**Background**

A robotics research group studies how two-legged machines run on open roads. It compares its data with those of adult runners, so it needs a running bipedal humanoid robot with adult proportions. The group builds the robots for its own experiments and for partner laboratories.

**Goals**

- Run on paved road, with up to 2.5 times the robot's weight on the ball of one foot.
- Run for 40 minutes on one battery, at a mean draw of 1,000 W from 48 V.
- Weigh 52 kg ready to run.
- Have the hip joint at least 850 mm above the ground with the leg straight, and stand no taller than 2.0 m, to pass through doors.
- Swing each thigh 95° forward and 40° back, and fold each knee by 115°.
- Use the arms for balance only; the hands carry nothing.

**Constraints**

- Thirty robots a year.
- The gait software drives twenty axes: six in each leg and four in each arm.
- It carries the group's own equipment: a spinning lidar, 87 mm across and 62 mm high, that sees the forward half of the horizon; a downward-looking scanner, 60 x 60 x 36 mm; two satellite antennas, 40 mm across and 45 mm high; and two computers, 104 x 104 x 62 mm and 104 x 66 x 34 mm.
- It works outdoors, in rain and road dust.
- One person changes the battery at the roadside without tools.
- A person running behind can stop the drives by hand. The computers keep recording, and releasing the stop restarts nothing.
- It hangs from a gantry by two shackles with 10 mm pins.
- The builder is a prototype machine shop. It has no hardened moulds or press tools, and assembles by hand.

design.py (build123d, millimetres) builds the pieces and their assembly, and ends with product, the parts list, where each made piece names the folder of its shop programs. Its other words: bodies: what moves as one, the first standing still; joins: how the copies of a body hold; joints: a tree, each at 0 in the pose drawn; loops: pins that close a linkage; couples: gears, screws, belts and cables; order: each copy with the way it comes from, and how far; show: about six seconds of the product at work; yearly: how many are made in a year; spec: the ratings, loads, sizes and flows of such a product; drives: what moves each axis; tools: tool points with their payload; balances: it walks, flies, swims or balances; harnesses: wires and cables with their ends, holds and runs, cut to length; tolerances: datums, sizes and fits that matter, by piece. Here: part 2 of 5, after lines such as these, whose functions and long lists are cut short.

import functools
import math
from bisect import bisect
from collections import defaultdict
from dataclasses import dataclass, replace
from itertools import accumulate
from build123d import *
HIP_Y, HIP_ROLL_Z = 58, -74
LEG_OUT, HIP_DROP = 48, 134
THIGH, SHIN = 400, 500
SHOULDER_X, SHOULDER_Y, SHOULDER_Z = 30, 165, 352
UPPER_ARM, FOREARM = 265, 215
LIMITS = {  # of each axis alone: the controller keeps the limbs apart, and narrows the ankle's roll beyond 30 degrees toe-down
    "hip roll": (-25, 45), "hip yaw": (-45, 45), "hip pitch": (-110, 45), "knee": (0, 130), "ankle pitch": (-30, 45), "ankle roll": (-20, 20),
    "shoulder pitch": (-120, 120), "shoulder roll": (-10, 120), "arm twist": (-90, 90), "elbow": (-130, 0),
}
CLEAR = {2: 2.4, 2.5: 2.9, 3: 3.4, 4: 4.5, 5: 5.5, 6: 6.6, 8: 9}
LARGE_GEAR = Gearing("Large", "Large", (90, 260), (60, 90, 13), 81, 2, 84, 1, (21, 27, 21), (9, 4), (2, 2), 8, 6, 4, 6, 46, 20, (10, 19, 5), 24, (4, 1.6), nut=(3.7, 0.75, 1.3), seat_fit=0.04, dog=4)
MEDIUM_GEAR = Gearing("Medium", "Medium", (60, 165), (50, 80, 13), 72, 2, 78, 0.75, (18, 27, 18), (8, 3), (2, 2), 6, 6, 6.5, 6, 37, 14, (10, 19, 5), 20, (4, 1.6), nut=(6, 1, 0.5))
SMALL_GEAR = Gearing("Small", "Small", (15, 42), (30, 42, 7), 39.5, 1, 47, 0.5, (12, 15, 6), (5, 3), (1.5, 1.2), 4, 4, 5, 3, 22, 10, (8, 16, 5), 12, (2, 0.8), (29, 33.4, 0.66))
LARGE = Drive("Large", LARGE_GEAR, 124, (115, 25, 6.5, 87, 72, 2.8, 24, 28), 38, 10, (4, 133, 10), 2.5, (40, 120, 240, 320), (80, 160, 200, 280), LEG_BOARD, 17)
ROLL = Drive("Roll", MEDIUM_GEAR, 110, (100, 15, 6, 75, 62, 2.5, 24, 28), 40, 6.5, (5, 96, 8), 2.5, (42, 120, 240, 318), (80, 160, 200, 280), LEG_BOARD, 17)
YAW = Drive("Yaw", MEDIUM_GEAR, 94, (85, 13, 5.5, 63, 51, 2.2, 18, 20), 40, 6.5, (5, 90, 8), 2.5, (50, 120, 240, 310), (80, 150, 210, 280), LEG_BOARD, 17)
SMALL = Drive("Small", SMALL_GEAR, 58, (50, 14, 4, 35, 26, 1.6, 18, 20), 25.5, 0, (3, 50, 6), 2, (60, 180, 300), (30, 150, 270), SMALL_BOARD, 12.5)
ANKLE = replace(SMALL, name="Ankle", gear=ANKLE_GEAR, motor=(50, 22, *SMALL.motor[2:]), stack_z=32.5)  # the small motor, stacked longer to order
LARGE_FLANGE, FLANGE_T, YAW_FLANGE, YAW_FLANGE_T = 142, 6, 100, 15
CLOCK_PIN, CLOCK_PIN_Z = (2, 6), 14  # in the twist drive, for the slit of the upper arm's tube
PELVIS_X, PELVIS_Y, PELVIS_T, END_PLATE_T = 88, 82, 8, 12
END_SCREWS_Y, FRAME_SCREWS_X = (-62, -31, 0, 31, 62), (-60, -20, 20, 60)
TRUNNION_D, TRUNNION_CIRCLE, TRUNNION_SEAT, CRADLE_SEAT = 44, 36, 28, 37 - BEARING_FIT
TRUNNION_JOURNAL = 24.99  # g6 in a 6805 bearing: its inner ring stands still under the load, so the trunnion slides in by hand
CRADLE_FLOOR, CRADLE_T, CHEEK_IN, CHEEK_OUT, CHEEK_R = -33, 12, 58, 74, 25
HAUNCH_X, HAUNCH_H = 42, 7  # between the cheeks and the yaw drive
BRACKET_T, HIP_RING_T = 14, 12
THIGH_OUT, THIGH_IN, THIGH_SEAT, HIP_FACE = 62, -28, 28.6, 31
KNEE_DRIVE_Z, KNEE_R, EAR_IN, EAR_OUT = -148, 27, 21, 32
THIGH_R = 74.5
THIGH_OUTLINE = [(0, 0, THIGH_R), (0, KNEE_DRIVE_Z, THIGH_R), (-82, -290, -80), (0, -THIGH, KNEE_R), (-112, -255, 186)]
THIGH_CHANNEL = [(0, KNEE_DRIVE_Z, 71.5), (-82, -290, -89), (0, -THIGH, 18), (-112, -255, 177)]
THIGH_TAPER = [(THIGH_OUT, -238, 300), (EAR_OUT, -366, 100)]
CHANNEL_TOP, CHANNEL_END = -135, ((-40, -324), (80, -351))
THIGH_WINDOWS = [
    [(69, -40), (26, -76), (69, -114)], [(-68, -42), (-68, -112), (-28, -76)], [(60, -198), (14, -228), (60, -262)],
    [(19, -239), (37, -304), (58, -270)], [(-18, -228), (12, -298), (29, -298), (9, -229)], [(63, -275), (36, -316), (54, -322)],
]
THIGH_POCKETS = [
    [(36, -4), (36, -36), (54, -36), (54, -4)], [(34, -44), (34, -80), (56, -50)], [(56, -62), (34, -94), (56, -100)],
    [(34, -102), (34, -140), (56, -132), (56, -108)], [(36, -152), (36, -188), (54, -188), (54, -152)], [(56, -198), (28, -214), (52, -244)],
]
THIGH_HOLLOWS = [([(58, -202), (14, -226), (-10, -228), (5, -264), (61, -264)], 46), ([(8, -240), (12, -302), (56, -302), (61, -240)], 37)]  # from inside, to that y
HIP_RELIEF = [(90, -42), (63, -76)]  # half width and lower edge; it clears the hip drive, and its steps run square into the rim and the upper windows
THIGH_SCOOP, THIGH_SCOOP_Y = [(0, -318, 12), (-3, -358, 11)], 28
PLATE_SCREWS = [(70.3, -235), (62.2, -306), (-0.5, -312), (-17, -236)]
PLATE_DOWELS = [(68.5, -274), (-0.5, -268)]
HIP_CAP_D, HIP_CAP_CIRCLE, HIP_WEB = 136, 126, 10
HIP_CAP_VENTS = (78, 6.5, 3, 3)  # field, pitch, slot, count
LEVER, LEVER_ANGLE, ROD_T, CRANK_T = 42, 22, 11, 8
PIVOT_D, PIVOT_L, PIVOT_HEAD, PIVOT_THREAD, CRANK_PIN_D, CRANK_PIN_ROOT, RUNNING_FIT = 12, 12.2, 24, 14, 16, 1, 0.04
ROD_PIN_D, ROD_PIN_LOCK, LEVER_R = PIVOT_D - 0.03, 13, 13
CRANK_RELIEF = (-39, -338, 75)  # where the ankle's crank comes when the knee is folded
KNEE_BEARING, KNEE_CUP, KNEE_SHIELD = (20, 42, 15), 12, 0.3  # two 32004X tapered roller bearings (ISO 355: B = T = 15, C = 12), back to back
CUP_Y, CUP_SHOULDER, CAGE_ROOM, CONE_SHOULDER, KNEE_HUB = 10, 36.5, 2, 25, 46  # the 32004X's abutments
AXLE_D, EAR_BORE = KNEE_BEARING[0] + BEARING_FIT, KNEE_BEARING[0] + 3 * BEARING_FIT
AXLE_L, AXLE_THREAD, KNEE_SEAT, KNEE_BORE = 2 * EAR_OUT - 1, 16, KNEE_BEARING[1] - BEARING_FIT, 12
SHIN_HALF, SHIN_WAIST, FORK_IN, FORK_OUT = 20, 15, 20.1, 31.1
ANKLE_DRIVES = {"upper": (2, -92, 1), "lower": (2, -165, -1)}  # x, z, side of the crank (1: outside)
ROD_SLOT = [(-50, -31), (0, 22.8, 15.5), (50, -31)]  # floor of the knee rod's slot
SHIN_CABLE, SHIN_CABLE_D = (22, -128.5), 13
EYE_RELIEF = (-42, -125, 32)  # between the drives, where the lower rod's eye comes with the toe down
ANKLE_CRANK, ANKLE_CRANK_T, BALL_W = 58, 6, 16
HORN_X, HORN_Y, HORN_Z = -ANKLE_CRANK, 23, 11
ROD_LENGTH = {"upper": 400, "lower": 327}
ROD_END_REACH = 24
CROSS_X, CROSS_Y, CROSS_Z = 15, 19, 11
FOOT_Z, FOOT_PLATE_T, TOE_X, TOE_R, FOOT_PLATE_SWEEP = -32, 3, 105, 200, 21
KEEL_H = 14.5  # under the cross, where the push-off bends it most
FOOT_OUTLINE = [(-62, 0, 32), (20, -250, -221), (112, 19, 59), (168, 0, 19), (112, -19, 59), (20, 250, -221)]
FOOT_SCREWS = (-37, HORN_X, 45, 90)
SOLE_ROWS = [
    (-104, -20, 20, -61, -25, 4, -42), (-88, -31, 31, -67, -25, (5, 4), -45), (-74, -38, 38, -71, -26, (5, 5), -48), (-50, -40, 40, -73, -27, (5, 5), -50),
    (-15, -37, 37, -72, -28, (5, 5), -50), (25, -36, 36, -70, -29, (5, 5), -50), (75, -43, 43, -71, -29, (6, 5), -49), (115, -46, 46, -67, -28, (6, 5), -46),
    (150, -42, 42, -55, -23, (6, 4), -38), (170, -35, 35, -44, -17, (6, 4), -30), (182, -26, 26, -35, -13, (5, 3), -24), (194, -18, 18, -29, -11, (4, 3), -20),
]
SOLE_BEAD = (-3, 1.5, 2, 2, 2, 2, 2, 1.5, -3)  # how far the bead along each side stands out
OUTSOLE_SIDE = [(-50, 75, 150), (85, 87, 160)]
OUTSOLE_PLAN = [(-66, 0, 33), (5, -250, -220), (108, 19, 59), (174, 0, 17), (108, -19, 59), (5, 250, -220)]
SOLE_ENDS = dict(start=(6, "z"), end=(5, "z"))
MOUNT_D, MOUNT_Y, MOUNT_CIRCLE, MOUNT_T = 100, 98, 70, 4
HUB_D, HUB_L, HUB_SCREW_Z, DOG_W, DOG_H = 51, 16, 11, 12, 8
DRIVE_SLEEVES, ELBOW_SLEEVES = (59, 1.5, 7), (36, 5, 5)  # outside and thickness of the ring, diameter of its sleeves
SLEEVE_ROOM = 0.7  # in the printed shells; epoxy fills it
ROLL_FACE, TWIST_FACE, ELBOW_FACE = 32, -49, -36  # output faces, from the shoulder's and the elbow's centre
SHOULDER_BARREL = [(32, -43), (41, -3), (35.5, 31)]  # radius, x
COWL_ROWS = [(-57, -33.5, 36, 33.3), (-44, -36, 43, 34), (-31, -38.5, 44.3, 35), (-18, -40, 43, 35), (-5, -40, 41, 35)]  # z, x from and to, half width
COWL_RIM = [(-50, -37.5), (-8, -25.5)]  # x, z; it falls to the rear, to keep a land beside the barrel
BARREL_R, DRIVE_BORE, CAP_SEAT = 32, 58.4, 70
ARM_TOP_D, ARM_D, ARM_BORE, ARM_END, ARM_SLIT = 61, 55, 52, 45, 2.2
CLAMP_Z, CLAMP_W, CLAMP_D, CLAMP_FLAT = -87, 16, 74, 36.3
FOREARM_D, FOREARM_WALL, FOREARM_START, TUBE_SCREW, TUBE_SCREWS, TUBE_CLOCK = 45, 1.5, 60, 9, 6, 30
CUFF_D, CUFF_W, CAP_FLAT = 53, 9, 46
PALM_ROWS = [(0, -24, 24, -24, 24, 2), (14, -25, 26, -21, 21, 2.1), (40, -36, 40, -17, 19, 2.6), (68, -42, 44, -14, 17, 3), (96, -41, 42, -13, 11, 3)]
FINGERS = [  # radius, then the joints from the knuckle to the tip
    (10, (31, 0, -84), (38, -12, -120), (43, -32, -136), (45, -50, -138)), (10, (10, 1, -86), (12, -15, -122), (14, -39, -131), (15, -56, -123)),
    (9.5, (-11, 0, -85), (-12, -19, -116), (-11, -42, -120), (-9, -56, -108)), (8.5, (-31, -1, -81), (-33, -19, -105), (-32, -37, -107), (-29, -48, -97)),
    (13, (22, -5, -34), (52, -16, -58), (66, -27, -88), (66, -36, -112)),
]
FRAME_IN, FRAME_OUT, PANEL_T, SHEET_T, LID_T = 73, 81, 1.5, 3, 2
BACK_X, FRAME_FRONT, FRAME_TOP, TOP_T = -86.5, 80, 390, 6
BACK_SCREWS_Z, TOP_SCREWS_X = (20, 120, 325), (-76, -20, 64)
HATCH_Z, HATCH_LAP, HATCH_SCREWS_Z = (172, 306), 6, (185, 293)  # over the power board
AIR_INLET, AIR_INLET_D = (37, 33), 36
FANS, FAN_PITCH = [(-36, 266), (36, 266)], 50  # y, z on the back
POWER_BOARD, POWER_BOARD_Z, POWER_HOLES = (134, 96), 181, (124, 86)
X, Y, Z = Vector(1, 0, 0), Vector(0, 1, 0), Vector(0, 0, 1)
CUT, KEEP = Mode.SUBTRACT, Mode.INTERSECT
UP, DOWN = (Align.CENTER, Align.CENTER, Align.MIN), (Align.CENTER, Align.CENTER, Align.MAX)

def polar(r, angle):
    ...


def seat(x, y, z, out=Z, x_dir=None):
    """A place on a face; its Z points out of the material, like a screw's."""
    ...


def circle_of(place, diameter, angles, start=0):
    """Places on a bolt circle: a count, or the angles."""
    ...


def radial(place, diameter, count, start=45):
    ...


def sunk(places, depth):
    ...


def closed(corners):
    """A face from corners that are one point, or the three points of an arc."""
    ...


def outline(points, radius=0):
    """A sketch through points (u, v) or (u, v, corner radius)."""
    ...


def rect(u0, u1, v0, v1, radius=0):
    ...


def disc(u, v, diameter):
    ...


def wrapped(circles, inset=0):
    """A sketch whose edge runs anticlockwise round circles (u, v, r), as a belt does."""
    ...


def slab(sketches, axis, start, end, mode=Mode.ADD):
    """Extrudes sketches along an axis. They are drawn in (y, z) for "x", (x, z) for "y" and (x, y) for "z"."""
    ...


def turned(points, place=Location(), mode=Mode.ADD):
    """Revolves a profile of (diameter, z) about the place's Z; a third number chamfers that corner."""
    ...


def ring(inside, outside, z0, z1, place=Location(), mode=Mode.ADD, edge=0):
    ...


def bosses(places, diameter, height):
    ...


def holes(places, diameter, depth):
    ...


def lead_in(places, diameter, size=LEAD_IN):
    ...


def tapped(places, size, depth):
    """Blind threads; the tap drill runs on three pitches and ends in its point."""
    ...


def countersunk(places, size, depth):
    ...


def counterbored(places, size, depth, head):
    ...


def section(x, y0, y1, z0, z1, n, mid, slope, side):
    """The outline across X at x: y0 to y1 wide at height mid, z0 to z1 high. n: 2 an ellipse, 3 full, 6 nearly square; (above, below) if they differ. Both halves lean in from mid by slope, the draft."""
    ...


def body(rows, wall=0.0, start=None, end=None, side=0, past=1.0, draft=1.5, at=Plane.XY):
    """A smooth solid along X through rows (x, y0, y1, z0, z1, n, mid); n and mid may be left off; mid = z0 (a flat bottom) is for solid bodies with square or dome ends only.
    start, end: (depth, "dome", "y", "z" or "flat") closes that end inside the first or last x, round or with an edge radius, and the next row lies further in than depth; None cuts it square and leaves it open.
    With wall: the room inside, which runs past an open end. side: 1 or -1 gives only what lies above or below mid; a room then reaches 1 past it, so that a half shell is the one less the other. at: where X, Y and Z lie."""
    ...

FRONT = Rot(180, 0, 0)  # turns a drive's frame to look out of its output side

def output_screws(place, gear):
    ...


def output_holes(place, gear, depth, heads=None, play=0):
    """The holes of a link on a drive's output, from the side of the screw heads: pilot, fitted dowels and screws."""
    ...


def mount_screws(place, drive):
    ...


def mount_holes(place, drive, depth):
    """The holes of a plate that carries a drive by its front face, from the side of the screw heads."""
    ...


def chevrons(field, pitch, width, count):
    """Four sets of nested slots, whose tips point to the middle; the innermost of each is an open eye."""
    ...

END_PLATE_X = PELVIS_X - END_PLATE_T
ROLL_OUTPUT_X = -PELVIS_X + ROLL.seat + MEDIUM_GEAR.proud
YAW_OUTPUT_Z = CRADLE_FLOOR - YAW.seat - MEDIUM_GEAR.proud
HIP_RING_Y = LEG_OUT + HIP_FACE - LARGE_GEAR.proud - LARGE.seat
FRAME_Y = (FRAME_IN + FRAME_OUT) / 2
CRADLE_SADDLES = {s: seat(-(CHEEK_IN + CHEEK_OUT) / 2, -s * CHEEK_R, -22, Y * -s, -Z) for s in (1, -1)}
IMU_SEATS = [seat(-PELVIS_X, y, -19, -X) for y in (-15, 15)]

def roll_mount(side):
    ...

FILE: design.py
def end_plate_screws(way, z):
    return [seat(way * (PELVIS_X - END_PLATE_T / 2), y, z) for y in END_SCREWS_Y]


def frame_foot_screws(side, z):
    return [seat(x, side * FRAME_Y, z, -Z) for x in FRAME_SCREWS_X]


def make_pelvis_top_plate():
    with BuildPart() as part:
        slab(rect(-PELVIS_X, PELVIS_X, -PELVIS_Y - 1, PELVIS_Y + 1, 3), "z", -PELVIS_T, 0)
        slab([rect(x, x + 62, y, y + 54, 9) for x in (-68, 6) for y in (-60, 6)], "z", -5, 0, CUT)
        holes([Pos(a * AIR_INLET[0], b * AIR_INLET[1], 0) for a in (1, -1) for b in (1, -1)], AIR_INLET_D, PELVIS_T)  # the battery's air comes in here, out of the rain
        counterbored(end_plate_screws(1, 0) + end_plate_screws(-1, 0), 5, PELVIS_T, 5.2)
        counterbored(frame_foot_screws(1, -PELVIS_T) + frame_foot_screws(-1, -PELVIS_T), 5, PELVIS_T, 5.2)
    return part.part


def make_pelvis_rear_plate():
    with BuildPart() as part:
        slab(wrapped([(-HIP_Y, HIP_ROLL_Z, 56), (0, -135, -22), (HIP_Y, HIP_ROLL_Z, 56), (PELVIS_Y - 14, -6, 12), (14 - PELVIS_Y, -6, 12)]), "x", -PELVIS_X, -END_PLATE_X)
        slab(rect(-100, 100, -PELVIS_T, 20), "x", -PELVIS_X, -END_PLATE_X, CUT)
        for s in (1, -1):
            mount_holes(roll_mount(s), ROLL, END_PLATE_T)
        tapped(end_plate_screws(-1, -PELVIS_T), 5, 11)
        tapped(IMU_SEATS, 3, 7)
    return part.part


def make_pelvis_front_plate():
    centres = [seat(PELVIS_X, y, HIP_ROLL_Z, X) for y in (-HIP_Y, HIP_Y)]
    with BuildPart() as part:
        slab(wrapped([(-HIP_Y, HIP_ROLL_Z, 24), (0, -128, -44), (HIP_Y, HIP_ROLL_Z, 24), (HIP_Y, 0, 24), (-HIP_Y, 0, 24)]), "x", END_PLATE_X, PELVIS_X)
        slab(rect(-100, 100, -PELVIS_T, 30), "x", END_PLATE_X, PELVIS_X, CUT)
        slab([outline([(s * 76, -26), (s * 76, -50), (s * 40, -50), (s * 31, -62), (s * 8, -26)], 4.5) for s in (1, -1)] + [outline([(0, -26), (-31, -76), (31, -76)], 4.5)], "x", PELVIS_X - 8, PELVIS_X, CUT)
        holes(centres, TRUNNION_SEAT, END_PLATE_T)
        lead_in(centres, TRUNNION_SEAT)
        tapped([p for c in centres for p in circle_of(c, TRUNNION_CIRCLE, 6)], 3, 7)
        tapped(end_plate_screws(1, -PELVIS_T), 5, 11)
    return part.part


def make_hip_trunnion():
    shoulder = CHEEK_OUT - PELVIS_X
    with BuildPart() as part:
        turned([(18, shoulder - 7), (TRUNNION_JOURNAL, shoulder - 7, 0.5), (TRUNNION_JOURNAL, shoulder), (TRUNNION_SEAT - 0.04, shoulder, 0.3), (TRUNNION_SEAT - 0.04, 0), (TRUNNION_D, 0), (TRUNNION_D, 4, 0.8), (18, 4, 0.8)])
        holes(circle_of(Pos(0, 0, 4), TRUNNION_CIRCLE, 6), CLEAR[3], 4)
    return part.part


def make_hip_cradle():
    low = CRADLE_FLOOR - CRADLE_T
    cheek = outline([(-CHEEK_R, low), (CHEEK_R, low), (CHEEK_R, CHEEK_R, CHEEK_R), (-CHEEK_R, CHEEK_R, CHEEK_R)])
    with BuildPart() as part:
        half = [(-CHEEK_OUT, -CHEEK_R, 0), (4 - CHEEK_IN, -CHEEK_R, 11), (0, -64.5, 52), (CHEEK_IN - 4, -CHEEK_R, 11), (CHEEK_OUT, -CHEEK_R, 0)]
        slab(outline(half + [(-x, -y, r) for x, y, r in half]) & rect(-PELVIS_X, PELVIS_X, -YAW_FLANGE / 2, YAW_FLANGE / 2), "z", low, CRADLE_FLOOR + HAUNCH_H)
        slab(rect(-HAUNCH_X, HAUNCH_X, -60, 60) + disc(0, 0, YAW_FLANGE + 1), "z", CRADLE_FLOOR, 0, CUT)
        slab(cheek, "x", CHEEK_IN, CHEEK_OUT)
        slab(cheek, "x", -CHEEK_OUT, -CHEEK_IN)
        slab(disc(0, 0, 2 * CHEEK_R - 1), "x", ROLL_OUTPUT_X, -CHEEK_OUT)
        output_holes(seat(-CHEEK_IN, 0, 0, X, Z), MEDIUM_GEAR, -CHEEK_IN - ROLL_OUTPUT_X)
        mount_holes(seat(0, 0, low, -Z), YAW, CRADLE_T)
        front = [seat(CHEEK_OUT, 0, 0, X)]
        holes(front, 35, CHEEK_OUT - CHEEK_IN)
        holes(front, CRADLE_SEAT, 7)  # for a 6805 bearing
        lead_in(front, CRADLE_SEAT)
        tapped(list(CRADLE_SADDLES.values()), 3, 7)
    return part.part


def make_hip_bracket():
    top, low, inner = YAW_OUTPUT_Z, YAW_OUTPUT_Z - BRACKET_T, HIP_RING_Y - HIP_RING_T
    face = seat(0, HIP_RING_Y, -HIP_DROP, Y)
    with BuildPart() as part:
        slab(outline([(-25, -25, 22), (25, -25, 22), (27, inner, 6.5), (33, inner), (33, inner + 1), (-33, inner + 1), (-33, inner), (-27, inner, 6.5)]), "z", low - 10, top)
        slab(outline([(-30, low), (26, low, 12), (44, low - 10), (-30, low - 10)]), "x", -60, 60, CUT)
        slab(wrapped([(0, -HIP_DROP, 72), (27, top, 8), (-27, top, 8)]), "y", inner, HIP_RING_Y)
        slab(outline([(28, top), (HIP_RING_Y + 1, top - 9), (HIP_RING_Y + 1, top + 10), (28, top + 10)]), "x", -60, 60, CUT)
        holes([face], LARGE.od + 0.1, HIP_RING_T)
        lead_in([face], LARGE.od + 0.1, 0.5)
        tapped(mount_screws(face, LARGE), LARGE.mount[0], HIP_RING_T)
        output_holes(seat(0, 0, low, -Z), MEDIUM_GEAR, BRACKET_T)
    return part.part


# ---------------------------------------------------------------- thigh and knee

LEVER_Z, LEVER_X = polar(LEVER, LEVER_ANGLE)
KNEE_ROD = THIGH + KNEE_DRIVE_Z
CRANK_Y = THIGH_SEAT - LARGE.seat - LARGE_GEAR.proud - CRANK_T
CONE_Y = CUP_Y + KNEE_BEARING[2]
HIP_SADDLE = seat(-THIGH_R, 44, -80, -X, Y)
KNEE_SADDLE = Pos(THIGH_OUTLINE[2][0], 0, THIGH_OUTLINE[2][1]) * Rot(0, -15, 0) * seat(-THIGH_OUTLINE[2][2] - 0.16, 44, 0, -X, -Z)
KNEE_FORK = [(-90, -440), (90, -440), (90, CHANNEL_END[1][1]), *CHANNEL_END[::-1], (-90, CHANNEL_END[0][1])]


def side_edges(part, side):
    """The edges round the faces that look to one side."""
    edges = [e for f in part.faces() if f.normal_at().Y * side > 0.5 for e in f.edges()]
    return [e for e in edges if edges.count(e) == 1]


@functools.cache
def make_left_thigh():
    hip, knee_drive = seat(0, THIGH_OUT, 0, Y), seat(0, THIGH_SEAT, KNEE_DRIVE_Z, -Y)
    with BuildPart() as part:
        slab(wrapped(THIGH_OUTLINE), "y", THIGH_IN, THIGH_OUT + 1)
        slab(outline([(THIGH_OUT, 90), *THIGH_TAPER, (EAR_OUT, -440), (70, -440), (70, 90)]), "x", -90, 90, CUT)
        fillet(side_edges(part, 1), 3)
        slab(rect(-90, 90, CHANNEL_TOP, 90), "y", THIGH_IN, THIGH_SEAT, CUT)
        slab(wrapped(THIGH_CHANNEL), "y", THIGH_IN, EAR_IN, CUT)  # room for crank and rod
        slab(disc(0, KNEE_DRIVE_Z, LARGE_FLANGE + 1), "y", THIGH_IN, THIGH_SEAT, CUT)
        slab(outline(KNEE_FORK), "y", THIGH_IN, EAR_IN, CUT)
        ends = [f for f in part.faces().filter_by(GeomType.PLANE) if abs(f.normal_at().Z) > 0.9 and f.center().Y < EAR_IN and f.area > 100]
        fillet([e for f in ends for e in f.edges().filter_by(Axis.Y)], 0.8)  # the ends of the channel's walls
        slab(wrapped([(0, -323, 15), (0, -THIGH, 15)]), "x", -40, 90, CUT)  # the rod comes out over the knee
        slab([outline(w, 4.3) for w in THIGH_WINDOWS], "y", EAR_IN, THIGH_OUT, CUT)
        slab(disc(*CRANK_RELIEF), "y", THIGH_IN, THIGH_OUT, CUT)
        slab(wrapped(THIGH_SCOOP), "y", THIGH_SCOOP_Y, THIGH_OUT, CUT)
        slab([outline(p, 3.2) for p in THIGH_POCKETS], "x", 67, 80, CUT)
        for hollow, floor in THIGH_HOLLOWS:
            slab(outline(hollow, 8.5), "y", EAR_IN, floor, CUT)
        holes([hip], HIP_CAP_D + 0.5, 2)
        holes([hip], HIP_CAP_CIRCLE - 10, THIGH_OUT - HIP_FACE - HIP_WEB)
        slab([rect(-half, half, low, 90) for half, low in HIP_RELIEF], "y", THIGH_SEAT, HIP_FACE, CUT)
        holes(circle_of(hip, 88, 6), 24, THIGH_OUT - HIP_FACE)
        output_holes(seat(0, HIP_FACE + HIP_WEB, 0, Y), LARGE_GEAR, HIP_WEB)
        tapped(circle_of(hip * Pos(0, 0, -2), HIP_CAP_CIRCLE, 3, 90), 3, 7)
        holes([knee_drive], LARGE.od + 0.1, THIGH_OUT)
        lead_in([knee_drive], LARGE.od + 0.1, 0.5)
        holes(mount_screws(knee_drive, LARGE), LARGE.mount[0], 12)
        holes(sunk(mount_screws(knee_drive, LARGE), 12), CLEAR[LARGE.mount[0]], THIGH_OUT)
        slab(disc(0, -THIGH, KNEE_HUB + 2), "y", EAR_IN, CONE_Y + KNEE_SHIELD, CUT)
        holes([seat(0, EAR_OUT, -THIGH, Y)], EAR_BORE, 13)
        lead_in([seat(0, EAR_OUT, -THIGH, Y)], EAR_BORE)
        tapped([seat(x, THIGH_IN, z, -Y) for x, z in PLATE_SCREWS], 4, 10)
        holes([seat(x, THIGH_IN, z, -Y) for x, z in PLATE_DOWELS], 4.98, 8)
        holes([HIP_SADDLE, KNEE_SADDLE], 3, 8)
    return part.part


@functools.cache
def make_left_thigh_plate():
    with BuildPart() as part:
        slab(wrapped(THIGH_OUTLINE), "y", -EAR_OUT, THIGH_IN)
        slab(outline([(-90, CHANNEL_TOP), (-58, CHANNEL_TOP, 12), (0, -62, 50), (58, CHANNEL_TOP, 12), (90, CHANNEL_TOP), (90, 90), (-90, 90)]), "y", -EAR_OUT, THIGH_IN, CUT)
        slab(wrapped(THIGH_OUTLINE) & (Pos(0, -0.5) * outline(KNEE_FORK)), "y", THIGH_IN, -EAR_IN)
        slab(disc(0, -THIGH, KNEE_HUB + 2), "y", -EAR_IN, -CONE_Y - KNEE_SHIELD, CUT)
        slab([outline([(10, -270), (22, -308), (45, -302), (48, -258)], 9), outline([(54, -196), (6, -226), (54, -244)], 6)], "y", -EAR_OUT, THIGH_IN, CUT)
        slab(disc(*CRANK_RELIEF), "y", -EAR_OUT, -EAR_IN, CUT)
        holes([seat(0, -EAR_OUT, -THIGH, -Y)], EAR_BORE, 13)
        lead_in([seat(0, -CONE_Y - KNEE_SHIELD, -THIGH, Y)], EAR_BORE)
        countersunk([seat(x, -EAR_OUT, z, -Y) for x, z in PLATE_SCREWS], 4, 4)
        holes([seat(x, -EAR_OUT, z, -Y) for x, z in PLATE_DOWELS], 5.03, 4)
    return part.part


def make_hip_cap():
    with BuildPart() as part:
        pilot = HIP_CAP_CIRCLE - 10.6
        turned([(0, 0), (pilot - 4, 0), (pilot - 4, -8), (pilot, -8, 0.8), (pilot, 0), (HIP_CAP_D, 0), (HIP_CAP_D, 3, 1), (0, 3)])
        slab(Rot(0, 0, 45) * rect(1 - pilot / 2, pilot / 2 - 1, -1, 1), "z", -6, 0)  # rib
        slab(chevrons(*HIP_CAP_VENTS), "z", 0, 3, CUT)
        countersunk(circle_of(Pos(0, 0, 3), HIP_CAP_CIRCLE, 3), 3, 3)
    return part.part


def make_knee_crank(grinding_stock=0):
    with BuildPart() as part:
        slab(wrapped([(0, 0, 32), (LEVER, 0, 13)]), "z", 0, CRANK_T)
        output_holes(Pos(0, 0, CRANK_T), LARGE_GEAR, CRANK_T, "flush")
        bosses([Pos(LEVER, 0, CRANK_T)], CRANK_PIN_D - RUNNING_FIT + grinding_stock, PIVOT_L)
        fillet(part.edges(Select.LAST).sort_by(Axis.Z)[0], CRANK_PIN_ROOT)
        tapped([Pos(LEVER, 0, CRANK_T + PIVOT_L)], 8, 12)
    return part.part


def make_crank_pin_washer():
    with BuildPart() as part:
        ring(8.4, 24, 0, 2)
    return part.part


def make_knee_rod():
    """Bowed near its lower eye, to pass the knee's hub when the leg is folded."""
    with BuildPart() as part:
        slab(wrapped([(0, 0, 15), (-47, -30, -40), (-32.5, 42 - KNEE_ROD, -30), (0, -KNEE_ROD, 13), (-46, 36 - KNEE_ROD, 61), (49, -30, -40)]), "y", -ROD_T / 2, ROD_T / 2)
        for z, pin in ((0, CRANK_PIN_D), (-KNEE_ROD, PIVOT_D)):
            holes([seat(0, ROD_T / 2, z, Y)], pin + 2, ROD_T)
            lead_in([seat(0, s * ROD_T / 2, z, Y * s) for s in (1, -1)], pin + 2)
    return part.part


def make_pivot_pin(grinding_stock=0):
    """Shouldered pin of the ankle cross, set with thread lock; its shoulder lies on z = 0 and the M8 thread below."""
    journal = PIVOT_D - RUNNING_FIT + grinding_stock
    with BuildPart() as part:
        turned([(0, -PIVOT_THREAD), (8, -PIVOT_THREAD, 0.8), (8, -2), (6.2, -2), (6.2, 0), (journal, 0, 0.3 + grinding_stock / 2), (journal, PIVOT_L), (PIVOT_HEAD, PIVOT_L),
                (PIVOT_HEAD, PIVOT_L + 3, 1), (5, PIVOT_L + 3), (5, PIVOT_L - 4), (0, PIVOT_L - 4.9)])
        with BuildSketch(Plane.XY.offset(PIVOT_L + 3)):
            RegularPolygon(2.52, 6, major_radius=False)
        extrude(amount=-5, mode=CUT)
    return part.part


def make_knee_rod_pin(grinding_stock=0):
    """Pressed through the shin's lever; a set screw stands in one of its two grooves."""
    with BuildPart() as part:
        ring(0, ROD_PIN_D + grinding_stock, -SHIN_HALF, SHIN_HALF, edge=0.5 + grinding_stock / 2)
        for z in (-ROD_PIN_LOCK, ROD_PIN_LOCK):
            ring(PIVOT_D - 2, PIVOT_D + 2, z - 2, z + 2, mode=CUT)
    return part.part


def flanged_bush(bore):
    """Drawn as pressed in: it is sold oversize and takes its size from the reamed hole."""
    with BuildPart() as part:
        turned([(bore, -11), (bore + 2, -11, 0.3), (bore + 2, 0), (bore + 8, 0), (bore + 8, 1), (bore, 1, 0.9)])
    return part.part


def make_thigh_dowel():
    with BuildPart() as part:
        ring(0, 5, 0, 12, edge=0.5)
    return part.part


def make_knee_axle():
    """Hollow, for the ankle's cable and its plugs; the cap screws into its M16 x 1 thread, with thread lock."""
    bore = AXLE_THREAD - 1
    with BuildPart() as part:
        turned([(AXLE_THREAD, -AXLE_L), (AXLE_D, -AXLE_L, 0.8), (AXLE_D, 0), (40, 0), (40, 3, 1.5), (bore, 3, 1.5), (bore, 12 - AXLE_L), (AXLE_THREAD, 12 - AXLE_L)])
        holes(circle_of(Pos(0, 0, 3), 30, 2), 3.2, 3)  # for a pin spanner
    return part.part


def make_knee_cap():
    with BuildPart() as part:
        turned([(KNEE_BORE, -11, 0.5), (AXLE_THREAD, -11, 0.6), (AXLE_THREAD, -2), (AXLE_THREAD - 1.4, -2), (AXLE_THREAD - 1.4, 0), (40, 0), (40, 4, 2), (KNEE_BORE, 4, 1.5)])
        holes(circle_of(Pos(0, 0, 4), 30, 2), 3.2, 4)
    return part.part


def make_knee_cable_liner():
    """Slit along one side, so that it goes round the cable once the plugs are through; the slit is not drawn."""
    hole, bore = KNEE_BORE, KNEE_BORE - 2
    with BuildPart() as part:
        turned([(bore, -13.5, 0.4), (hole - 0.4, -13.5), (hole + 1.4, -11.2), (hole + 0.2, -11.2), (hole + 0.2, 2.4), (hole + 3, 4), (hole + 3, 4.8, 0.3), (bore, 4.8, 1.2)])
    return part.part


def make_knee_spacer():
    """Stands between the cones; it is faced 0.02 shorter than the gap measured between the seated pair, to preload them"""
    with BuildPart() as part:
        ring(20.2, CONE_SHOULDER, 0, 2 * CUP_Y, edge=0.3)
    return part.part


def raceway(z):
    return 35.1 + 0.375 * z


def make_knee_bearing_outer_ring():
    with BuildPart() as part:
        turned([(raceway(0), 0), (KNEE_BEARING[1], 0, 0.3), (KNEE_BEARING[1], KNEE_CUP, 0.3), (raceway(KNEE_CUP), KNEE_CUP)])
    return part.part


def make_knee_bearing_inner_ring():
    """The cone with its rollers."""
    bore, _, width = KNEE_BEARING
    with BuildPart() as part:
        turned([(bore, 0, 0.3), (27, 0), (27, 1), (raceway(1) - 0.1, 1), (raceway(width - 1) - 0.1, width - 1), (30, width - 1), (30, width), (bore, width, 0.3)])
    return part.part


def make_knee_sealing_ring():
    """Clamped behind the cone; its lip runs on the cup's face."""
    (bore, outside, width), t = KNEE_BEARING, KNEE_SHIELD
    with BuildPart() as part:
        turned([(bore + 0.1, 0), (outside - 1.2, 0), (outside - 1.2, KNEE_CUP - width), (outside - 1.2 + 2 * t, KNEE_CUP - width), (outside - 1.2 + 2 * t, t), (bore + 0.1, t)])
    return part.part


# ---------------------------------------------------------------- shin and foot

ANKLE_MOUNT_Y = SHIN_HALF - MOUNT_T
ROD_SLOT_W = 2 * CRANK_Y + 0.2
ROD_PIN_SCREW = (LEVER_X, ROD_PIN_LOCK, LEVER_Z + LEVER_R)
CRANK_BALL_Y = ANKLE_MOUNT_Y + SMALL_GEAR.proud - BALL_W / 2  # on the crank's inner face, so that the rod pulls in the plane of the output bearing


@functools.cache
def make_left_shin():
    (ux, uz, _), (lx, lz, _) = ANKLE_DRIVES.values()
    flank = [(SHIN_HALF, 70), (SHIN_HALF, -208, 100), (SHIN_WAIST, -260, 100), (SHIN_WAIST, -418, 40), (FORK_OUT, -458, 40), (FORK_OUT, -530)]
    with BuildPart() as part:
        slab(wrapped([(LEVER_X, LEVER_Z, LEVER_R), (0, 0, 26), (-50, -42, -29), (ux, uz, 33), (lx, lz, 33), (-66, -222, -40), (0, -SHIN, 18), (324, -330, -300), (lx, lz, 33), (ux, uz, 33)]), "y", -40, 40)
        slab(outline(flank + [(-p[0], *p[1:]) for p in flank[::-1]]), "x", -50, 50, KEEP)
        fillet(side_edges(part, 1) + side_edges(part, -1), 2.5)
        slab(rect(-FORK_IN, FORK_IN, -560, 36 - SHIN, 8.5), "x", -50, 50, CUT)
        slab(rect(-11, 11, -424, -232, 8.5), "x", -50, 15, CUT)  # hollow from behind
        slab(outline(ROD_SLOT + [(50, 70), (-50, 70)]), "y", -ROD_SLOT_W / 2, ROD_SLOT_W / 2, CUT)
        slab(disc(*EYE_RELIEF), "y", -SHIN_HALF, -7.5, CUT)
        mouths = [seat(SHIN_CABLE[0], s * SHIN_HALF, SHIN_CABLE[1], Y * s) for s in (1, -1)]
        holes(mouths[:1], SHIN_CABLE_D, 2 * SHIN_HALF)
        lead_in(mouths, SHIN_CABLE_D)
        bosses([seat(0, s * SHIN_HALF, 0, Y * s) for s in (1, -1)], KNEE_HUB, CUP_Y + KNEE_CUP - SHIN_HALF)
        faces = [seat(0, s * (CUP_Y + KNEE_CUP), 0, Y * s) for s in (1, -1)]
        holes(faces, KNEE_SEAT, KNEE_CUP)  # for the cups of two 32004X bearings
        lead_in(faces, KNEE_SEAT)
        holes(faces, CUP_SHOULDER, KNEE_CUP + CAGE_ROOM)
        holes(faces, 28, CUP_Y + KNEE_CUP)
        holes([seat(LEVER_X, SHIN_HALF, LEVER_Z, Y)], PIVOT_D - 0.06, 2 * SHIN_HALF)
        holes([seat(*ROD_PIN_SCREW)], 4, LEVER_R)
        for x, z, side in ANKLE_DRIVES.values():
            back = [seat(x, -side * SHIN_HALF, z, Y * -side)]
            holes(back, ANKLE.od + 0.1, SHIN_HALF + ANKLE_MOUNT_Y)
            mount_holes(seat(x, side * SHIN_HALF, z, Y * side, Z), ANKLE, MOUNT_T)
        holes([seat(0, FORK_OUT, -SHIN, Y)], 14, 2 * FORK_OUT)
    return part.part


def make_ankle_crank():
    with BuildPart() as part:
        slab(wrapped([(0, 0, 22), (44, -38, -28), (ANKLE_CRANK, 0, 9), (44, 38, -28)]), "z", 0, ANKLE_CRANK_T)
        output_holes(Pos(0, 0, ANKLE_CRANK_T), SMALL_GEAR, ANKLE_CRANK_T, 2)
        holes([Pos(ANKLE_CRANK, 0, ANKLE_CRANK_T)], 6.1, ANKLE_CRANK_T)
    return part.part


def ankle_rod(which):
    length = ROD_LENGTH[which] - 2 * ROD_END_REACH
    with BuildPart() as part:
        Cylinder(5.5, length, align=UP)
        tapped([FRONT, Pos(0, 0, length)], 6, 15)
    return part.part


def make_rod_end_eye():
    with BuildPart() as part:
        slab(disc(0, 0, 20), "y", -3, 3)
        turned([(0, -36), (6, -36, 0.6), (6, -11), (5, -8), (0, -8)])
        Sphere(6.53, mode=CUT)
    return part.part


def make_rod_end_ball():
    with BuildPart() as part:
        Sphere(6.5)
        turned([(d, s * z) for s in (1, -1) for d, z in [(0, BALL_W / 2), (11, BALL_W / 2), (11, 7), (8, 5.5)][::s]])
        Cylinder(3.02, BALL_W, mode=CUT)
    return part.part


def m6_nut(height):
    with BuildPart() as part:
        with BuildSketch():
            RegularPolygon(5, 6, major_radius=False)
            Circle(3, mode=CUT)
        extrude(amount=height)
    return part.part


def make_rod_lock_nut():
    return m6_nut(3)


def make_crank_lock_nut():
    with BuildPart() as part:
        add(m6_nut(5.2))
        ring(6, 9.4, 5.2, 7, edge=0.5)
    return part.part


def make_ankle_cross():
    with BuildPart() as part:
        slab(outline([(s * x, s * y) for s in (1, -1) for x, y in ((CROSS_X, -11), (CROSS_X, 11), (11, CROSS_Y), (-11, CROSS_Y))], 1), "z", -CROSS_Z, CROSS_Z)
        holes([seat(CROSS_X, 0, 0, X)], 8, 2 * CROSS_X)
        holes([seat(0, CROSS_Y, 0, Y)], 8, 2 * CROSS_Y)
    return part.part

def toe_spring(low, high, reach=26):
    """The side view between two heights that run level to the ball of the foot and then curve up."""
    centre = Vector(TOE_X, FOOT_Z + TOE_R)
    arc = lambda z: [centre + Vector(*polar(centre.Y - z, a - 90)) for a in (0, reach / 2, reach)]
    return closed([[Vector(-120, low)], arc(low), arc(high)[::-1], [Vector(-120, high)]])


def make_foot_bracket():
    """Keel, the two lugs of the roll pins and the horns of the rods."""
    lug_in, lug_out, deck = CROSS_X + 1.1, CROSS_X + 12.1, FOOT_Z + KEEL_H
    with BuildPart() as part:
        slab(outline([(HORN_X - 9, FOOT_Z), (176, FOOT_Z), (176, -15), (120, -20, 200), (lug_out, -16, 4.5), (lug_out, 12, 2), (lug_in, 12), (lug_in, deck, 5.5), (-lug_in, deck, 5.5),
                      (-lug_in, 12), (-lug_out, 12, 2), (-lug_out, deck, 4.5), (HORN_X + 9, deck, 4.5), (HORN_X + 9, 0), (HORN_X - 9, 0)]), "y", -12, 12)
        slab(toe_spring(FOOT_Z - 30, FOOT_Z), "y", -12, 12, CUT)
        slab([outline([(40, s * 12), (180, s * 6), (180, s * 13), (40, s * 13)]) for s in (1, -1)], "z", FOOT_Z, 0, CUT)
        slab(outline([(HORN_X - 9, FOOT_Z), (HORN_X + 9, FOOT_Z), (HORN_X + 9, HORN_Z + 9, 9), (HORN_X - 9, HORN_Z + 9, 9)]), "y", -HORN_Y, HORN_Y)
        slab(rect(-13, 13, deck + 4.5, 40, 6.5), "x", HORN_X - 9, HORN_X + 9, CUT)
        holes([seat(-lug_out, 0, 0, -X)], 14, 2 * lug_out)
        holes([seat(HORN_X, HORN_Y, HORN_Z, Y)], 6, 2 * HORN_Y)
        tapped([seat(x, 0, FOOT_Z, -Z) for x in FOOT_SCREWS], 4, 8.5)
    return part.part


def make_foot_plate():
    with BuildPart() as part:
        slab(toe_spring(FOOT_Z - FOOT_PLATE_T, FOOT_Z, FOOT_PLATE_SWEEP), "y", -60, 60)
        slab(wrapped(FOOT_OUTLINE), "z", -50, 0, KEEP)
        holes([Pos(x, 0, FOOT_Z) for x in FOOT_SCREWS], CLEAR[4], FOOT_PLATE_T)
    return part.part


def sole_recess():
    with BuildPart() as part:
        slab(wrapped(FOOT_OUTLINE, -0.5), "z", FOOT_Z - FOOT_PLATE_T - 1, 10)
        slab(toe_spring(FOOT_Z - 40, FOOT_Z - FOOT_PLATE_T), "y", -60, 60, CUT)
        bosses([Pos(x, 0, FOOT_Z - FOOT_PLATE_T - 3) for x in FOOT_SCREWS], 10, 4)
    return part.part


def make_sole():
    with BuildPart() as part:
        add(body(SOLE_ROWS, **SOLE_ENDS))
        add(body([(x, y0 - out, y1 + out, mid - 5, mid + 5, 8, mid) for (x, y0, y1, *_, mid), out in zip(SOLE_ROWS[1:], SOLE_BEAD)]))
        add(sole_recess(), mode=CUT)
    return part.part


def make_outsole():
    """The rubber tread under the foam, which runs up to the toe."""
    with BuildPart() as part:
        slab(wrapped(OUTSOLE_SIDE) - wrapped(OUTSOLE_SIDE, 9), "y", -50, 50)
        slab(wrapped(OUTSOLE_PLAN), "z", -80, 0, KEEP)
        add(body(SOLE_ROWS, **SOLE_ENDS), mode=CUT)
    return part.part


# ---------------------------------------------------------------- arms

HUB_Y = MOUNT_Y - MOUNT_T + SMALL_GEAR.proud - SHOULDER_Y
ROLL_DRIVE = seat(ROLL_FACE - SMALL_GEAR.proud, 0, 0, -X, Z)
TWIST_Z = TWIST_FACE - SMALL_GEAR.proud
ELBOW_DRIVE = seat(0, ELBOW_FACE + SMALL_GEAR.proud, 0, Y, -Z)
ARM_BRACKET_T, ARM_FOOT_T, ARM_BRACKET_R, YOKE_CHEEK = 6, 7, 17, 10
YOKE_SCREW_Z, COWL_SCREW_X = -28, -29
BARREL_SCREWS = {s: Rot(22 * s, 0, 0) * seat(19, s * 36.2, 0, Y * s) for s in (1, -1)}  # each closes the port through which its drive is bedded in silicone
CLAMP_SCREW = seat(CLAMP_D / 2, 7, CLAMP_W / 2, Y)
CLAMP_SADDLES = {s: seat(0, -s * CLAMP_FLAT, CLAMP_W / 2, Y * -s, X) for s in (1, -1)}
BUSH_D, BUSH_BORE, SHOULDER_BUSH, ARM_BUSH = 9, 5, seat(0, -56, -42, -Z), seat(-30.2, 0, -133, -X)
SHOULDER_DUCT = [(-1, -55.5, -33), (-21, -42, -25), (-38, -25, -9)]
DUCT_MOUTHS = [seat(-12, -40, -29, Y), Rot(22, 0, 0) * seat(-36, -35.5, 0, -Y)]  # cut square where the duct leaves a wall at a slant


def oval(z, x0, x1, y0, y1, n=2):
    """A level section of a shell: an ellipse for n = 2."""
    return Plane((0, 0, 0), x_dir=Z, z_dir=Y) * section(z, x0, x1, y0, y1, n, (y0 + y1) / 2, 0, 0)


def make_shoulder_mount():
    """Its Z points out of the trunk, from the side frame's face."""
    top = MOUNT_Y - FRAME_OUT
    with BuildPart() as part:
        turned([(SMALL.od + 0.1, 0, 0.5), (79, 0), (79, 2.5), (MOUNT_D, 2.5, 0.5), (MOUNT_D, top, 4), (SMALL_GEAR.shoulder, top), (SMALL_GEAR.shoulder, top - MOUNT_T), (SMALL.od + 0.1, top - MOUNT_T)])
        countersunk(mount_screws(Pos(0, 0, top), SMALL), 3, MOUNT_T)
        counterbored(circle_of(Pos(0, 0, top), MOUNT_CIRCLE, 6), 3, top, 7)
    return part.part


def make_shoulder_hub():
    with BuildPart() as part:
        turned([(0, 0), (HUB_D, 0), (HUB_D, HUB_L, 1), (HUB_D - 12, HUB_L), (HUB_D - 12, 4), (0, 4)])
        output_holes(Pos(0, 0, 4), SMALL_GEAR, 4)
        holes(radial(Pos(0, 0, HUB_SCREW_Z), HUB_D, 4), 3, 7)
        slab([Rot(0, 0, a) * rect(-HUB_D, HUB_D, -DOG_W / 2, DOG_W / 2) for a in (0, 90)], "z", HUB_L - DOG_H, HUB_L, CUT)  # for the shell's dogs
    return part.part


def shoulder_barrel(more=0):
    arc = [Vector(x, r + more) for r, x in SHOULDER_BARREL]
    ends = [[Vector(arc[2].X + more, arc[2].Y)]] * bool(more) + [[Vector(arc[2].X + more, 0)], [Vector(arc[0].X, 0)]]
    return Solid.revolve(closed([arc, *ends]), 360, Axis.X)


def drive_room(place):
    """Cuts the bore, the seat of the sleeve ring and the cap's groove for a small drive at that place."""
    (outside, thickness, sleeve), face = DRIVE_SLEEVES, place * Pos(0, 0, -MOUNT_T) * FRONT
    ring(0, DRIVE_BORE, 0, CAP_SEAT + 15, place, CUT)
    ring(0, DRIVE_BORE + 1.8, CAP_SEAT - 9.5, CAP_SEAT - 6.5, place, CUT)
    holes([face], SMALL_GEAR.shoulder, MOUNT_T)
    holes([face], outside + SLEEVE_ROOM, thickness)
    holes(mount_screws(face, SMALL), sleeve + SLEEVE_ROOM, MOUNT_T)


def make_drive_sleeve_ring():
    """Its sleeves reach through a shell's wall, so that the drive's screws clamp metal on metal"""
    outside, thickness, sleeve = DRIVE_SLEEVES
    with BuildPart() as part:
        ring(2 * SMALL.mount[1] - outside, outside, -thickness, 0)
        bosses(mount_screws(Pos(0, 0, -MOUNT_T), SMALL), sleeve, MOUNT_T - thickness)
        countersunk(mount_screws(Location(), SMALL), SMALL.mount[0], MOUNT_T)
    return part.part


def make_elbow_sleeve_disc():
    """Its sleeves reach through the yoke's cheek to the drive's output, and carry the torque into it."""
    outside, thickness, sleeve = ELBOW_SLEEVES
    with BuildPart() as part:
        ring(0, outside, -thickness, 0)
        bosses(output_screws(Pos(0, 0, -YOKE_CHEEK), SMALL_GEAR), sleeve, YOKE_CHEEK - thickness)
        counterbored(output_screws(Location(), SMALL_GEAR), SMALL_GEAR.screw, YOKE_CHEEK, 3)
    return part.part


@functools.cache
def make_left_shoulder_shell():
    hub = seat(0, HUB_Y, 0, Y)
    with BuildPart() as part:
        revolve(closed([[Vector(0, HUB_Y)], [Vector(41, HUB_Y), Vector(42.5, -45), Vector(35, -8)], [Vector(0, -8)]]), Axis.Y)
        slab(Rot(0, 0, LIMITS["shoulder roll"][0] - 2) * rect(-35.5, 40, -80, 0), "x", -50, 50, CUT)  # armpit
        slab(disc(0, 0, 74), "x", SHOULDER_BARREL[2][1], 50, CUT)
        add(shoulder_barrel())
        drive_room(ROLL_DRIVE)
        turned([(0, 0), (HUB_D + 1.5, 0), (HUB_D + 0.3, 0.6), (HUB_D + 0.3, HUB_L), (HUB_D - 8, HUB_L), (HUB_D - 14, 45), (0, 45)], hub, CUT)
        dog = rect(HUB_D / 2 - 5.5, HUB_D / 2 + 1, 0.1 - DOG_W / 2, DOG_W / 2 - 0.1)
        slab([Rot(0, 0, a) * dog for a in range(0, 360, 90)], "y", HUB_Y + HUB_L - DOG_H + 0.3, HUB_Y + HUB_L + 1)  # these take the torque
        counterbored(radial(hub * Pos(0, 0, HUB_SCREW_Z), HUB_D + 40, 4), 3, 21, 14)
        holes([BARREL_SCREWS[1]], 2.3, 9)
        holes(sunk([BARREL_SCREWS[1]], -5), 6.2, 5)
        holes([SHOULDER_BUSH * Pos(0, 0, 3)], BUSH_D, 10)
        holes([SHOULDER_BUSH * Pos(0, 0, 3)], BUSH_D + 4, 3)
        for a, b in zip(map(Vector, SHOULDER_DUCT), map(Vector, SHOULDER_DUCT[1:])):
            ring(0, BUSH_D + 1, -3, (b - a).length + 3, Plane(a, z_dir=b - a).location, CUT, edge=2)
        holes(DUCT_MOUTHS, 8, 7)
    return part.part


def make_joint_cap():
    """Closes a shoulder or elbow barrel; three ramped fingers catch in its groove, and a blade in the notch lifts it off."""
    with BuildPart() as part:
        bore = DRIVE_BORE - 0.3
        turned([(bore - 2.4, -9.2), (bore, -9.2), (bore + 1.5, -7.6), (bore + 1.5, -7.2), (bore, -6.45), (bore, 0), (bore - 3.6, 0)])
        slab([Rot(0, 0, a) * rect(15, 40, -5, 5) for a in (0, 145, 215)], "z", -10, 0, KEEP)
        revolve(Plane.XZ * outline([(bore / 2 - 1.8, 0), (BARREL_R, 0), (BARREL_R - 2.5, 7.6, 4), (CAP_FLAT / 2, 10), (0, 10), (0, 8.4), (CAP_FLAT / 2 - 0.3, 8.4), (bore / 2 - 1.8, 6.4, 2.5)]), Axis.Z)
        slab(rect(-BARREL_R - 1, 2 - BARREL_R, -3, 3), "z", 0, 1.2, CUT)
    return part.part


def bracket_side(more=0):
    """The side view of the arm bracket, filled in behind its outer edge."""
    r, face, low = ARM_BRACKET_R, ROLL_FACE + ARM_BRACKET_T, TWIST_FACE - more
    return outline([(-r - 8, low), (face, low, 11), (face, r + 1), (-r - 8, r + 1)])


def bracket_blank(more=0):
    r, waist, face = ARM_BRACKET_R + more, 13 + more, ROLL_FACE + ARM_BRACKET_T
    with BuildPart() as part:
        slab(wrapped([(0, 0, r), (-31, -30, waist - 31), (0, -70, waist), (31, -30, waist - 31)]), "x", 20, face)
        slab(outline([(-ARM_BRACKET_R - 8, -r, 12), (8, -r, 10), (17, -waist, 6), (face, -waist), (face, waist), (17, waist, 6), (8, r, 10), (-ARM_BRACKET_R - 8, r, 12)]), "z", TWIST_FACE - 1, -34)
        slab(bracket_side(more), "y", -20, 20, KEEP)
    return part.part


def make_arm_bracket():
    r, face, top = ARM_BRACKET_R, ROLL_FACE + ARM_BRACKET_T, TWIST_FACE + ARM_FOOT_T
    with BuildPart() as part:
        add(bracket_blank())
        slab(outline([(-40, top), (ROLL_FACE, top, 4.5), (ROLL_FACE, 30), (-40, 30)]), "y", -20, 20, CUT)
        output_holes(seat(face, 0, 0, X, Z), SMALL_GEAR, ARM_BRACKET_T, 2)
        output_holes(Pos(0, 0, top), SMALL_GEAR, ARM_FOOT_T, 3)
        holes([seat(face, 0, YOKE_SCREW_Z, X)], 3, ARM_BRACKET_T)
        tapped([seat(-r - 8, 0, top - ARM_FOOT_T / 2, -X)], 3, 7)
    return part.part


@functools.cache
def shoulder_cowl():
    """The dome over the roll output and the skirt down to the arm, before it is split."""
    low, relief = CLAMP_Z + CLAMP_W + 1.5, ARM_TOP_D / 2 + 1.2
    with BuildPart() as part:
        add(Solid.make_loft([oval(low, -33, 33, -33, 33), *(oval(z, x0, x1, -half, half) for z, x0, x1, half in COWL_ROWS)]))
        revolve(outline([(ROLL_FACE - 1, 0), (45, 0), (45, 30, 3), (ROLL_FACE - 1, 35.5)]), Axis.X)
        add(shoulder_barrel(0.8), mode=CUT)
        slab(outline([(-50, 0), *COWL_RIM, (ROLL_FACE - 0.2, COWL_RIM[-1][1]), (ROLL_FACE - 0.2, 0)]), "y", -45, 45, CUT)
        add(bracket_blank(0.4), mode=CUT)
        slab(disc(0, 0, 30), "x", ROLL_FACE, 43, CUT)
        ring(0, ARM_TOP_D + 1.6, low - 1, TWIST_FACE, mode=CUT)
        slab(rect(0, relief, -14, 14), "z", TWIST_FACE - 2, TWIST_FACE + 2, CUT)  # relief under the bracket's heel
        slab(rect(-relief, COWL_SCREW_X, -2.5, 2.5), "z", TWIST_FACE - 2, TWIST_FACE + ARM_FOOT_T / 2, CUT)  # opens into the screw's counterbore
        counterbored([seat(50, 0, YOKE_SCREW_Z, X)], 3, 14, 10)
        counterbored([seat(COWL_SCREW_X - 16, 0, TWIST_FACE + ARM_FOOT_T / 2, -X)], 3, 21, 16)
    return part.part


def cowl_half(way):
    with BuildPart() as part:
        add(shoulder_cowl())
        slab(rect(-60, 60, -90, 60), "x", way * 0.15, way * 60, KEEP)
    return part.part


def make_upper_arm_tube():
    """Drawn from the shoulder's centre; slit at the top, where the clamp closes it on the twist drive."""
    end, step = ARM_END - UPPER_ARM, TWIST_Z - SMALL.back_z - 1
    with BuildPart() as part:
        turned([(ARM_BORE, end, 0.3), (ARM_D, end), (ARM_D, step - 60), (ARM_TOP_D, step - 2), (ARM_TOP_D, TWIST_Z), (SMALL.od + 0.04, TWIST_Z, 0.3), (SMALL.od + 0.04, step), (ARM_BORE, step - 12)])
        slab(rect(-ARM_SLIT / 2, ARM_SLIT / 2, TWIST_Z - 48, TWIST_Z + 2, 1), "x", 20, 40, CUT)
        holes(radial(Pos(0, 0, end + TUBE_SCREW), ARM_D, TUBE_SCREWS, 90 + TUBE_CLOCK), CLEAR[3], 3)
        holes([ARM_BUSH], BUSH_D, 8)
    return part.part


def make_clocking_pin():
    with BuildPart() as part:
        ring(0, CLOCK_PIN[0], 0, CLOCK_PIN[1], edge=0.2)
    return part.part


def make_cable_bush():
    with BuildPart() as part:
        turned([(BUSH_BORE, -4, 0.5), (BUSH_D - 0.6, -4), (BUSH_D + 0.8, -2.6), (BUSH_D, -2.6), (BUSH_D + 0.8, -1.2), (BUSH_D, -1.2), (BUSH_D, 0), (BUSH_D + 3, 0), (BUSH_D + 3, 1), (7, 3), (BUSH_BORE, 3)])
    return part.part


def make_arm_clamp():
    with BuildPart() as part:
        slab(wrapped([(0, 0, CLAMP_D / 2), (40, -9, 3), (40, 9, 3)]) & rect(-50, 50, -CLAMP_FLAT, CLAMP_FLAT), "z", 0, CLAMP_W)
        holes([Pos(0, 0, CLAMP_W)], ARM_TOP_D + 0.04, CLAMP_W)
        lead_in([Pos(0, 0, CLAMP_W)], ARM_TOP_D + 0.04)
        slab(rect(20, 50, -1.5, 1.5), "z", 0, CLAMP_W, CUT)
        holes([CLAMP_SCREW], 4, 30)
        holes(list(CLAMP_SADDLES.values()), 3, 8)
        counterbored(sunk([CLAMP_SCREW], -15), 4, 22, 15)
    return part.part


def tube_spigot(place, tube_bore):
    """A hollow spigot along the place's Z, with pilots for thread-forming screws."""
    turned([(0, -1), (tube_bore - 0.3, -1), (tube_bore - 0.3, 2 * TUBE_SCREW, 1), (0, 2 * TUBE_SCREW)], place)
    ring(0, tube_bore - 17, -8, 2 * TUBE_SCREW, place, CUT)
    holes(radial(place * Pos(0, 0, TUBE_SCREW), tube_bore, TUBE_SCREWS, TUBE_CLOCK), 2.3, 10)


def make_elbow_shell():
    with BuildPart() as part:
        r = ARM_D / 2
        add(Solid.make_loft([oval(8, -r, r, -33, 38.5, 3.5), oval(27, -r, r, -30, 37, 2.6), oval(ARM_END, -r, r, -r, r)]))
        slab(rect(-40, 40, 0, 50), "y", ELBOW_FACE + SMALL_GEAR.proud + CAP_SEAT - 0.5, 50, CUT)
        turned([(0, -MOUNT_T), (2 * BARREL_R, -MOUNT_T, 0.5), (2 * BARREL_R, CAP_SEAT), (0, CAP_SEAT)], ELBOW_DRIVE)
        tube_spigot(Pos(0, 0, ARM_END), ARM_BORE)
        drive_room(ELBOW_DRIVE)
        slab(outline([(0, 20), (35, 20), (34, 29), (26, 41), (0, 41)]), "x", -7, 7, CUT)  # cable way
    return part.part


@functools.cache
def make_left_elbow_yoke():
    r, face = FOREARM_D / 2, ELBOW_FACE - YOKE_CHEEK
    cheek = seat(0, face, 0, -Y)
    with BuildPart() as part:
        add(Solid.make_loft([oval(-FOREARM_START, -r - 1.5, r + 1.5, -r - 1.5, r + 1.5), oval(-40, -26, 26, -41, 25, 2.6), oval(-24, -28, 28, -45, 25, 3.5), oval(-8, -29, 29, -44, 25, 4)]))
        revolve(outline([(0, face), (BARREL_R, face, 5), (BARREL_R, ELBOW_FACE + 1), (0, ELBOW_FACE + 1)]), Axis.Y)
        slab([disc(0, 0, 2 * BARREL_R + 1.4), rect(-40, 40, -22, 0)], "y", ELBOW_FACE, 40, CUT)
        tube_spigot(Pos(0, 0, -FOREARM_START) * FRONT, FOREARM_D - 2 * FOREARM_WALL)
        slab(Rot(0, 0, LIMITS["elbow"][0] - 1) * rect(-ARM_D / 2 - 1, ARM_D / 2 + 1, 0, 70), "y", ELBOW_FACE, 40, CUT)  # crook
        output_holes(cheek, SMALL_GEAR, YOKE_CHEEK, play=0.3)
        holes([cheek], ELBOW_SLEEVES[0] + SLEEVE_ROOM, ELBOW_SLEEVES[1])
        holes(output_screws(cheek, SMALL_GEAR), ELBOW_SLEEVES[2] + SLEEVE_ROOM, YOKE_CHEEK)
    return part.part


def make_forearm_tube():
    length = FOREARM - FOREARM_START
    with BuildPart() as part:
        ring(FOREARM_D - 2 * FOREARM_WALL, FOREARM_D, 0, length)
        for z in (TUBE_SCREW, length - TUBE_SCREW):
            holes(radial(Pos(0, 0, z), FOREARM_D, TUBE_SCREWS, TUBE_CLOCK), CLEAR[3], 3)
    return part.part


@functools.cache
def make_left_hand():
    """A rigid hand, half closed; the wrist lies on z = 0 and the palm looks toward -Y."""
    with BuildPart() as part:
        add(body(PALM_ROWS, end=(12, "flat"), draft=0, at=Plane((0, 0, 0), x_dir=-Z, z_dir=-Y)))
        for radius, *joints in FINGERS:
            for k, (a, b) in enumerate(zip(map(Vector, joints), map(Vector, joints[1:]))):
                r0, r1 = radius * (1 - 0.09 * k), radius * (0.91 - 0.09 * k)
                with Locations(Plane(a, z_dir=b - a).location):
                    Cone(r0 - 0.4, r1 - 0.4, (b - a).length, align=UP)
                with Locations(Plane(b, z_dir=b - a).location):
                    Sphere(r1)
        ring(0, CUFF_D, -CUFF_W, 0, edge=1.5)
        tube_spigot(Location(), FOREARM_D - 2 * FOREARM_WALL)
        slab(rect(-12, 12, -6, 6, 5), "z", -70, 0, CUT)
    return part.part


# ---------------------------------------------------------------- trunk

PANEL_Y, PANEL_X, TOP_Z = FRAME_OUT + PANEL_T, BACK_X - PANEL_T, FRAME_TOP + TOP_T
ARM_GROMMET = (-45, 318)  # x, z in the flank
LEG_GROMMETS, TOP_GROMMETS = [(-32, 157), (32, 157)], [(-36, -14), (-36, 14)]
AERIAL_GROMMETS = [(-56, 324), (56, 324)]
GROMMET_HOLE, FLANK_SADDLE = 20, (ARM_GROMMET[0], ARM_GROMMET[1] - 32)
SOCKET_Z, SOCKET_PITCH, POLE_Y, SOCKET_FLOOR, PILOT_PINS = 60, 46, 10, 5, [(y, z) for y in (-2, 2) for z in (-3, 3)]
COMPUTERS = {"Perception computer": (186, 104, 104, 62), "Motion computer": (278, 104, 66, 34)}  # z, width, height, depth
SWITCHGEAR = {  # y, z, width, height, depth
    "Contactor": (-46, 272, 36, 44, 40), "Main fuse": (-11, 272, 26, 44, 20), "Brake resistor": (14, 272, 16, 50, 16), "Converter": (45, 272, 38, 58, 16),
}


def flank(points, y, side=1):
    return [seat(x, side * y, z, Y * side) for x, z in points]


def back(points, x=PANEL_X):
    return [seat(x, y, z, -X) for y, z in points]


def fan_holes(y, z):
    return [(y + a * FAN_PITCH / 2, z + b * FAN_PITCH / 2) for a in (1, -1) for b in (1, -1)]


def computer_holes(name):
    z, width, height, _ = COMPUTERS[name]
    return [(s * (width / 2 + 6), z + s * (height / 2 - 28)) for s in (1, -1)]


def switchgear_holes(name):
    y, z, _, height, _ = SWITCHGEAR[name]
    return [(y, z + s * (height / 2 + 5)) for s in (1, -1)]


POWER_SCREWS = [(a * POWER_HOLES[0] / 2, POWER_BOARD_Z + b * POWER_HOLES[1] / 2) for a in (1, -1) for b in (1, -1)]
BACK_SCREWS = [(s * FRAME_Y, z) for s in (1, -1) for z in BACK_SCREWS_Z]
BRACKET_SCREWS = (PANEL_X - 13, PANEL_X - 20)
HATCH_SCREWS = [(s * FRAME_Y, z) for s in (1, -1) for z in HATCH_SCREWS_Z]
SOCKET_SCREWS = [(s * SOCKET_PITCH / 2, SOCKET_Z) for s in (1, -1)]
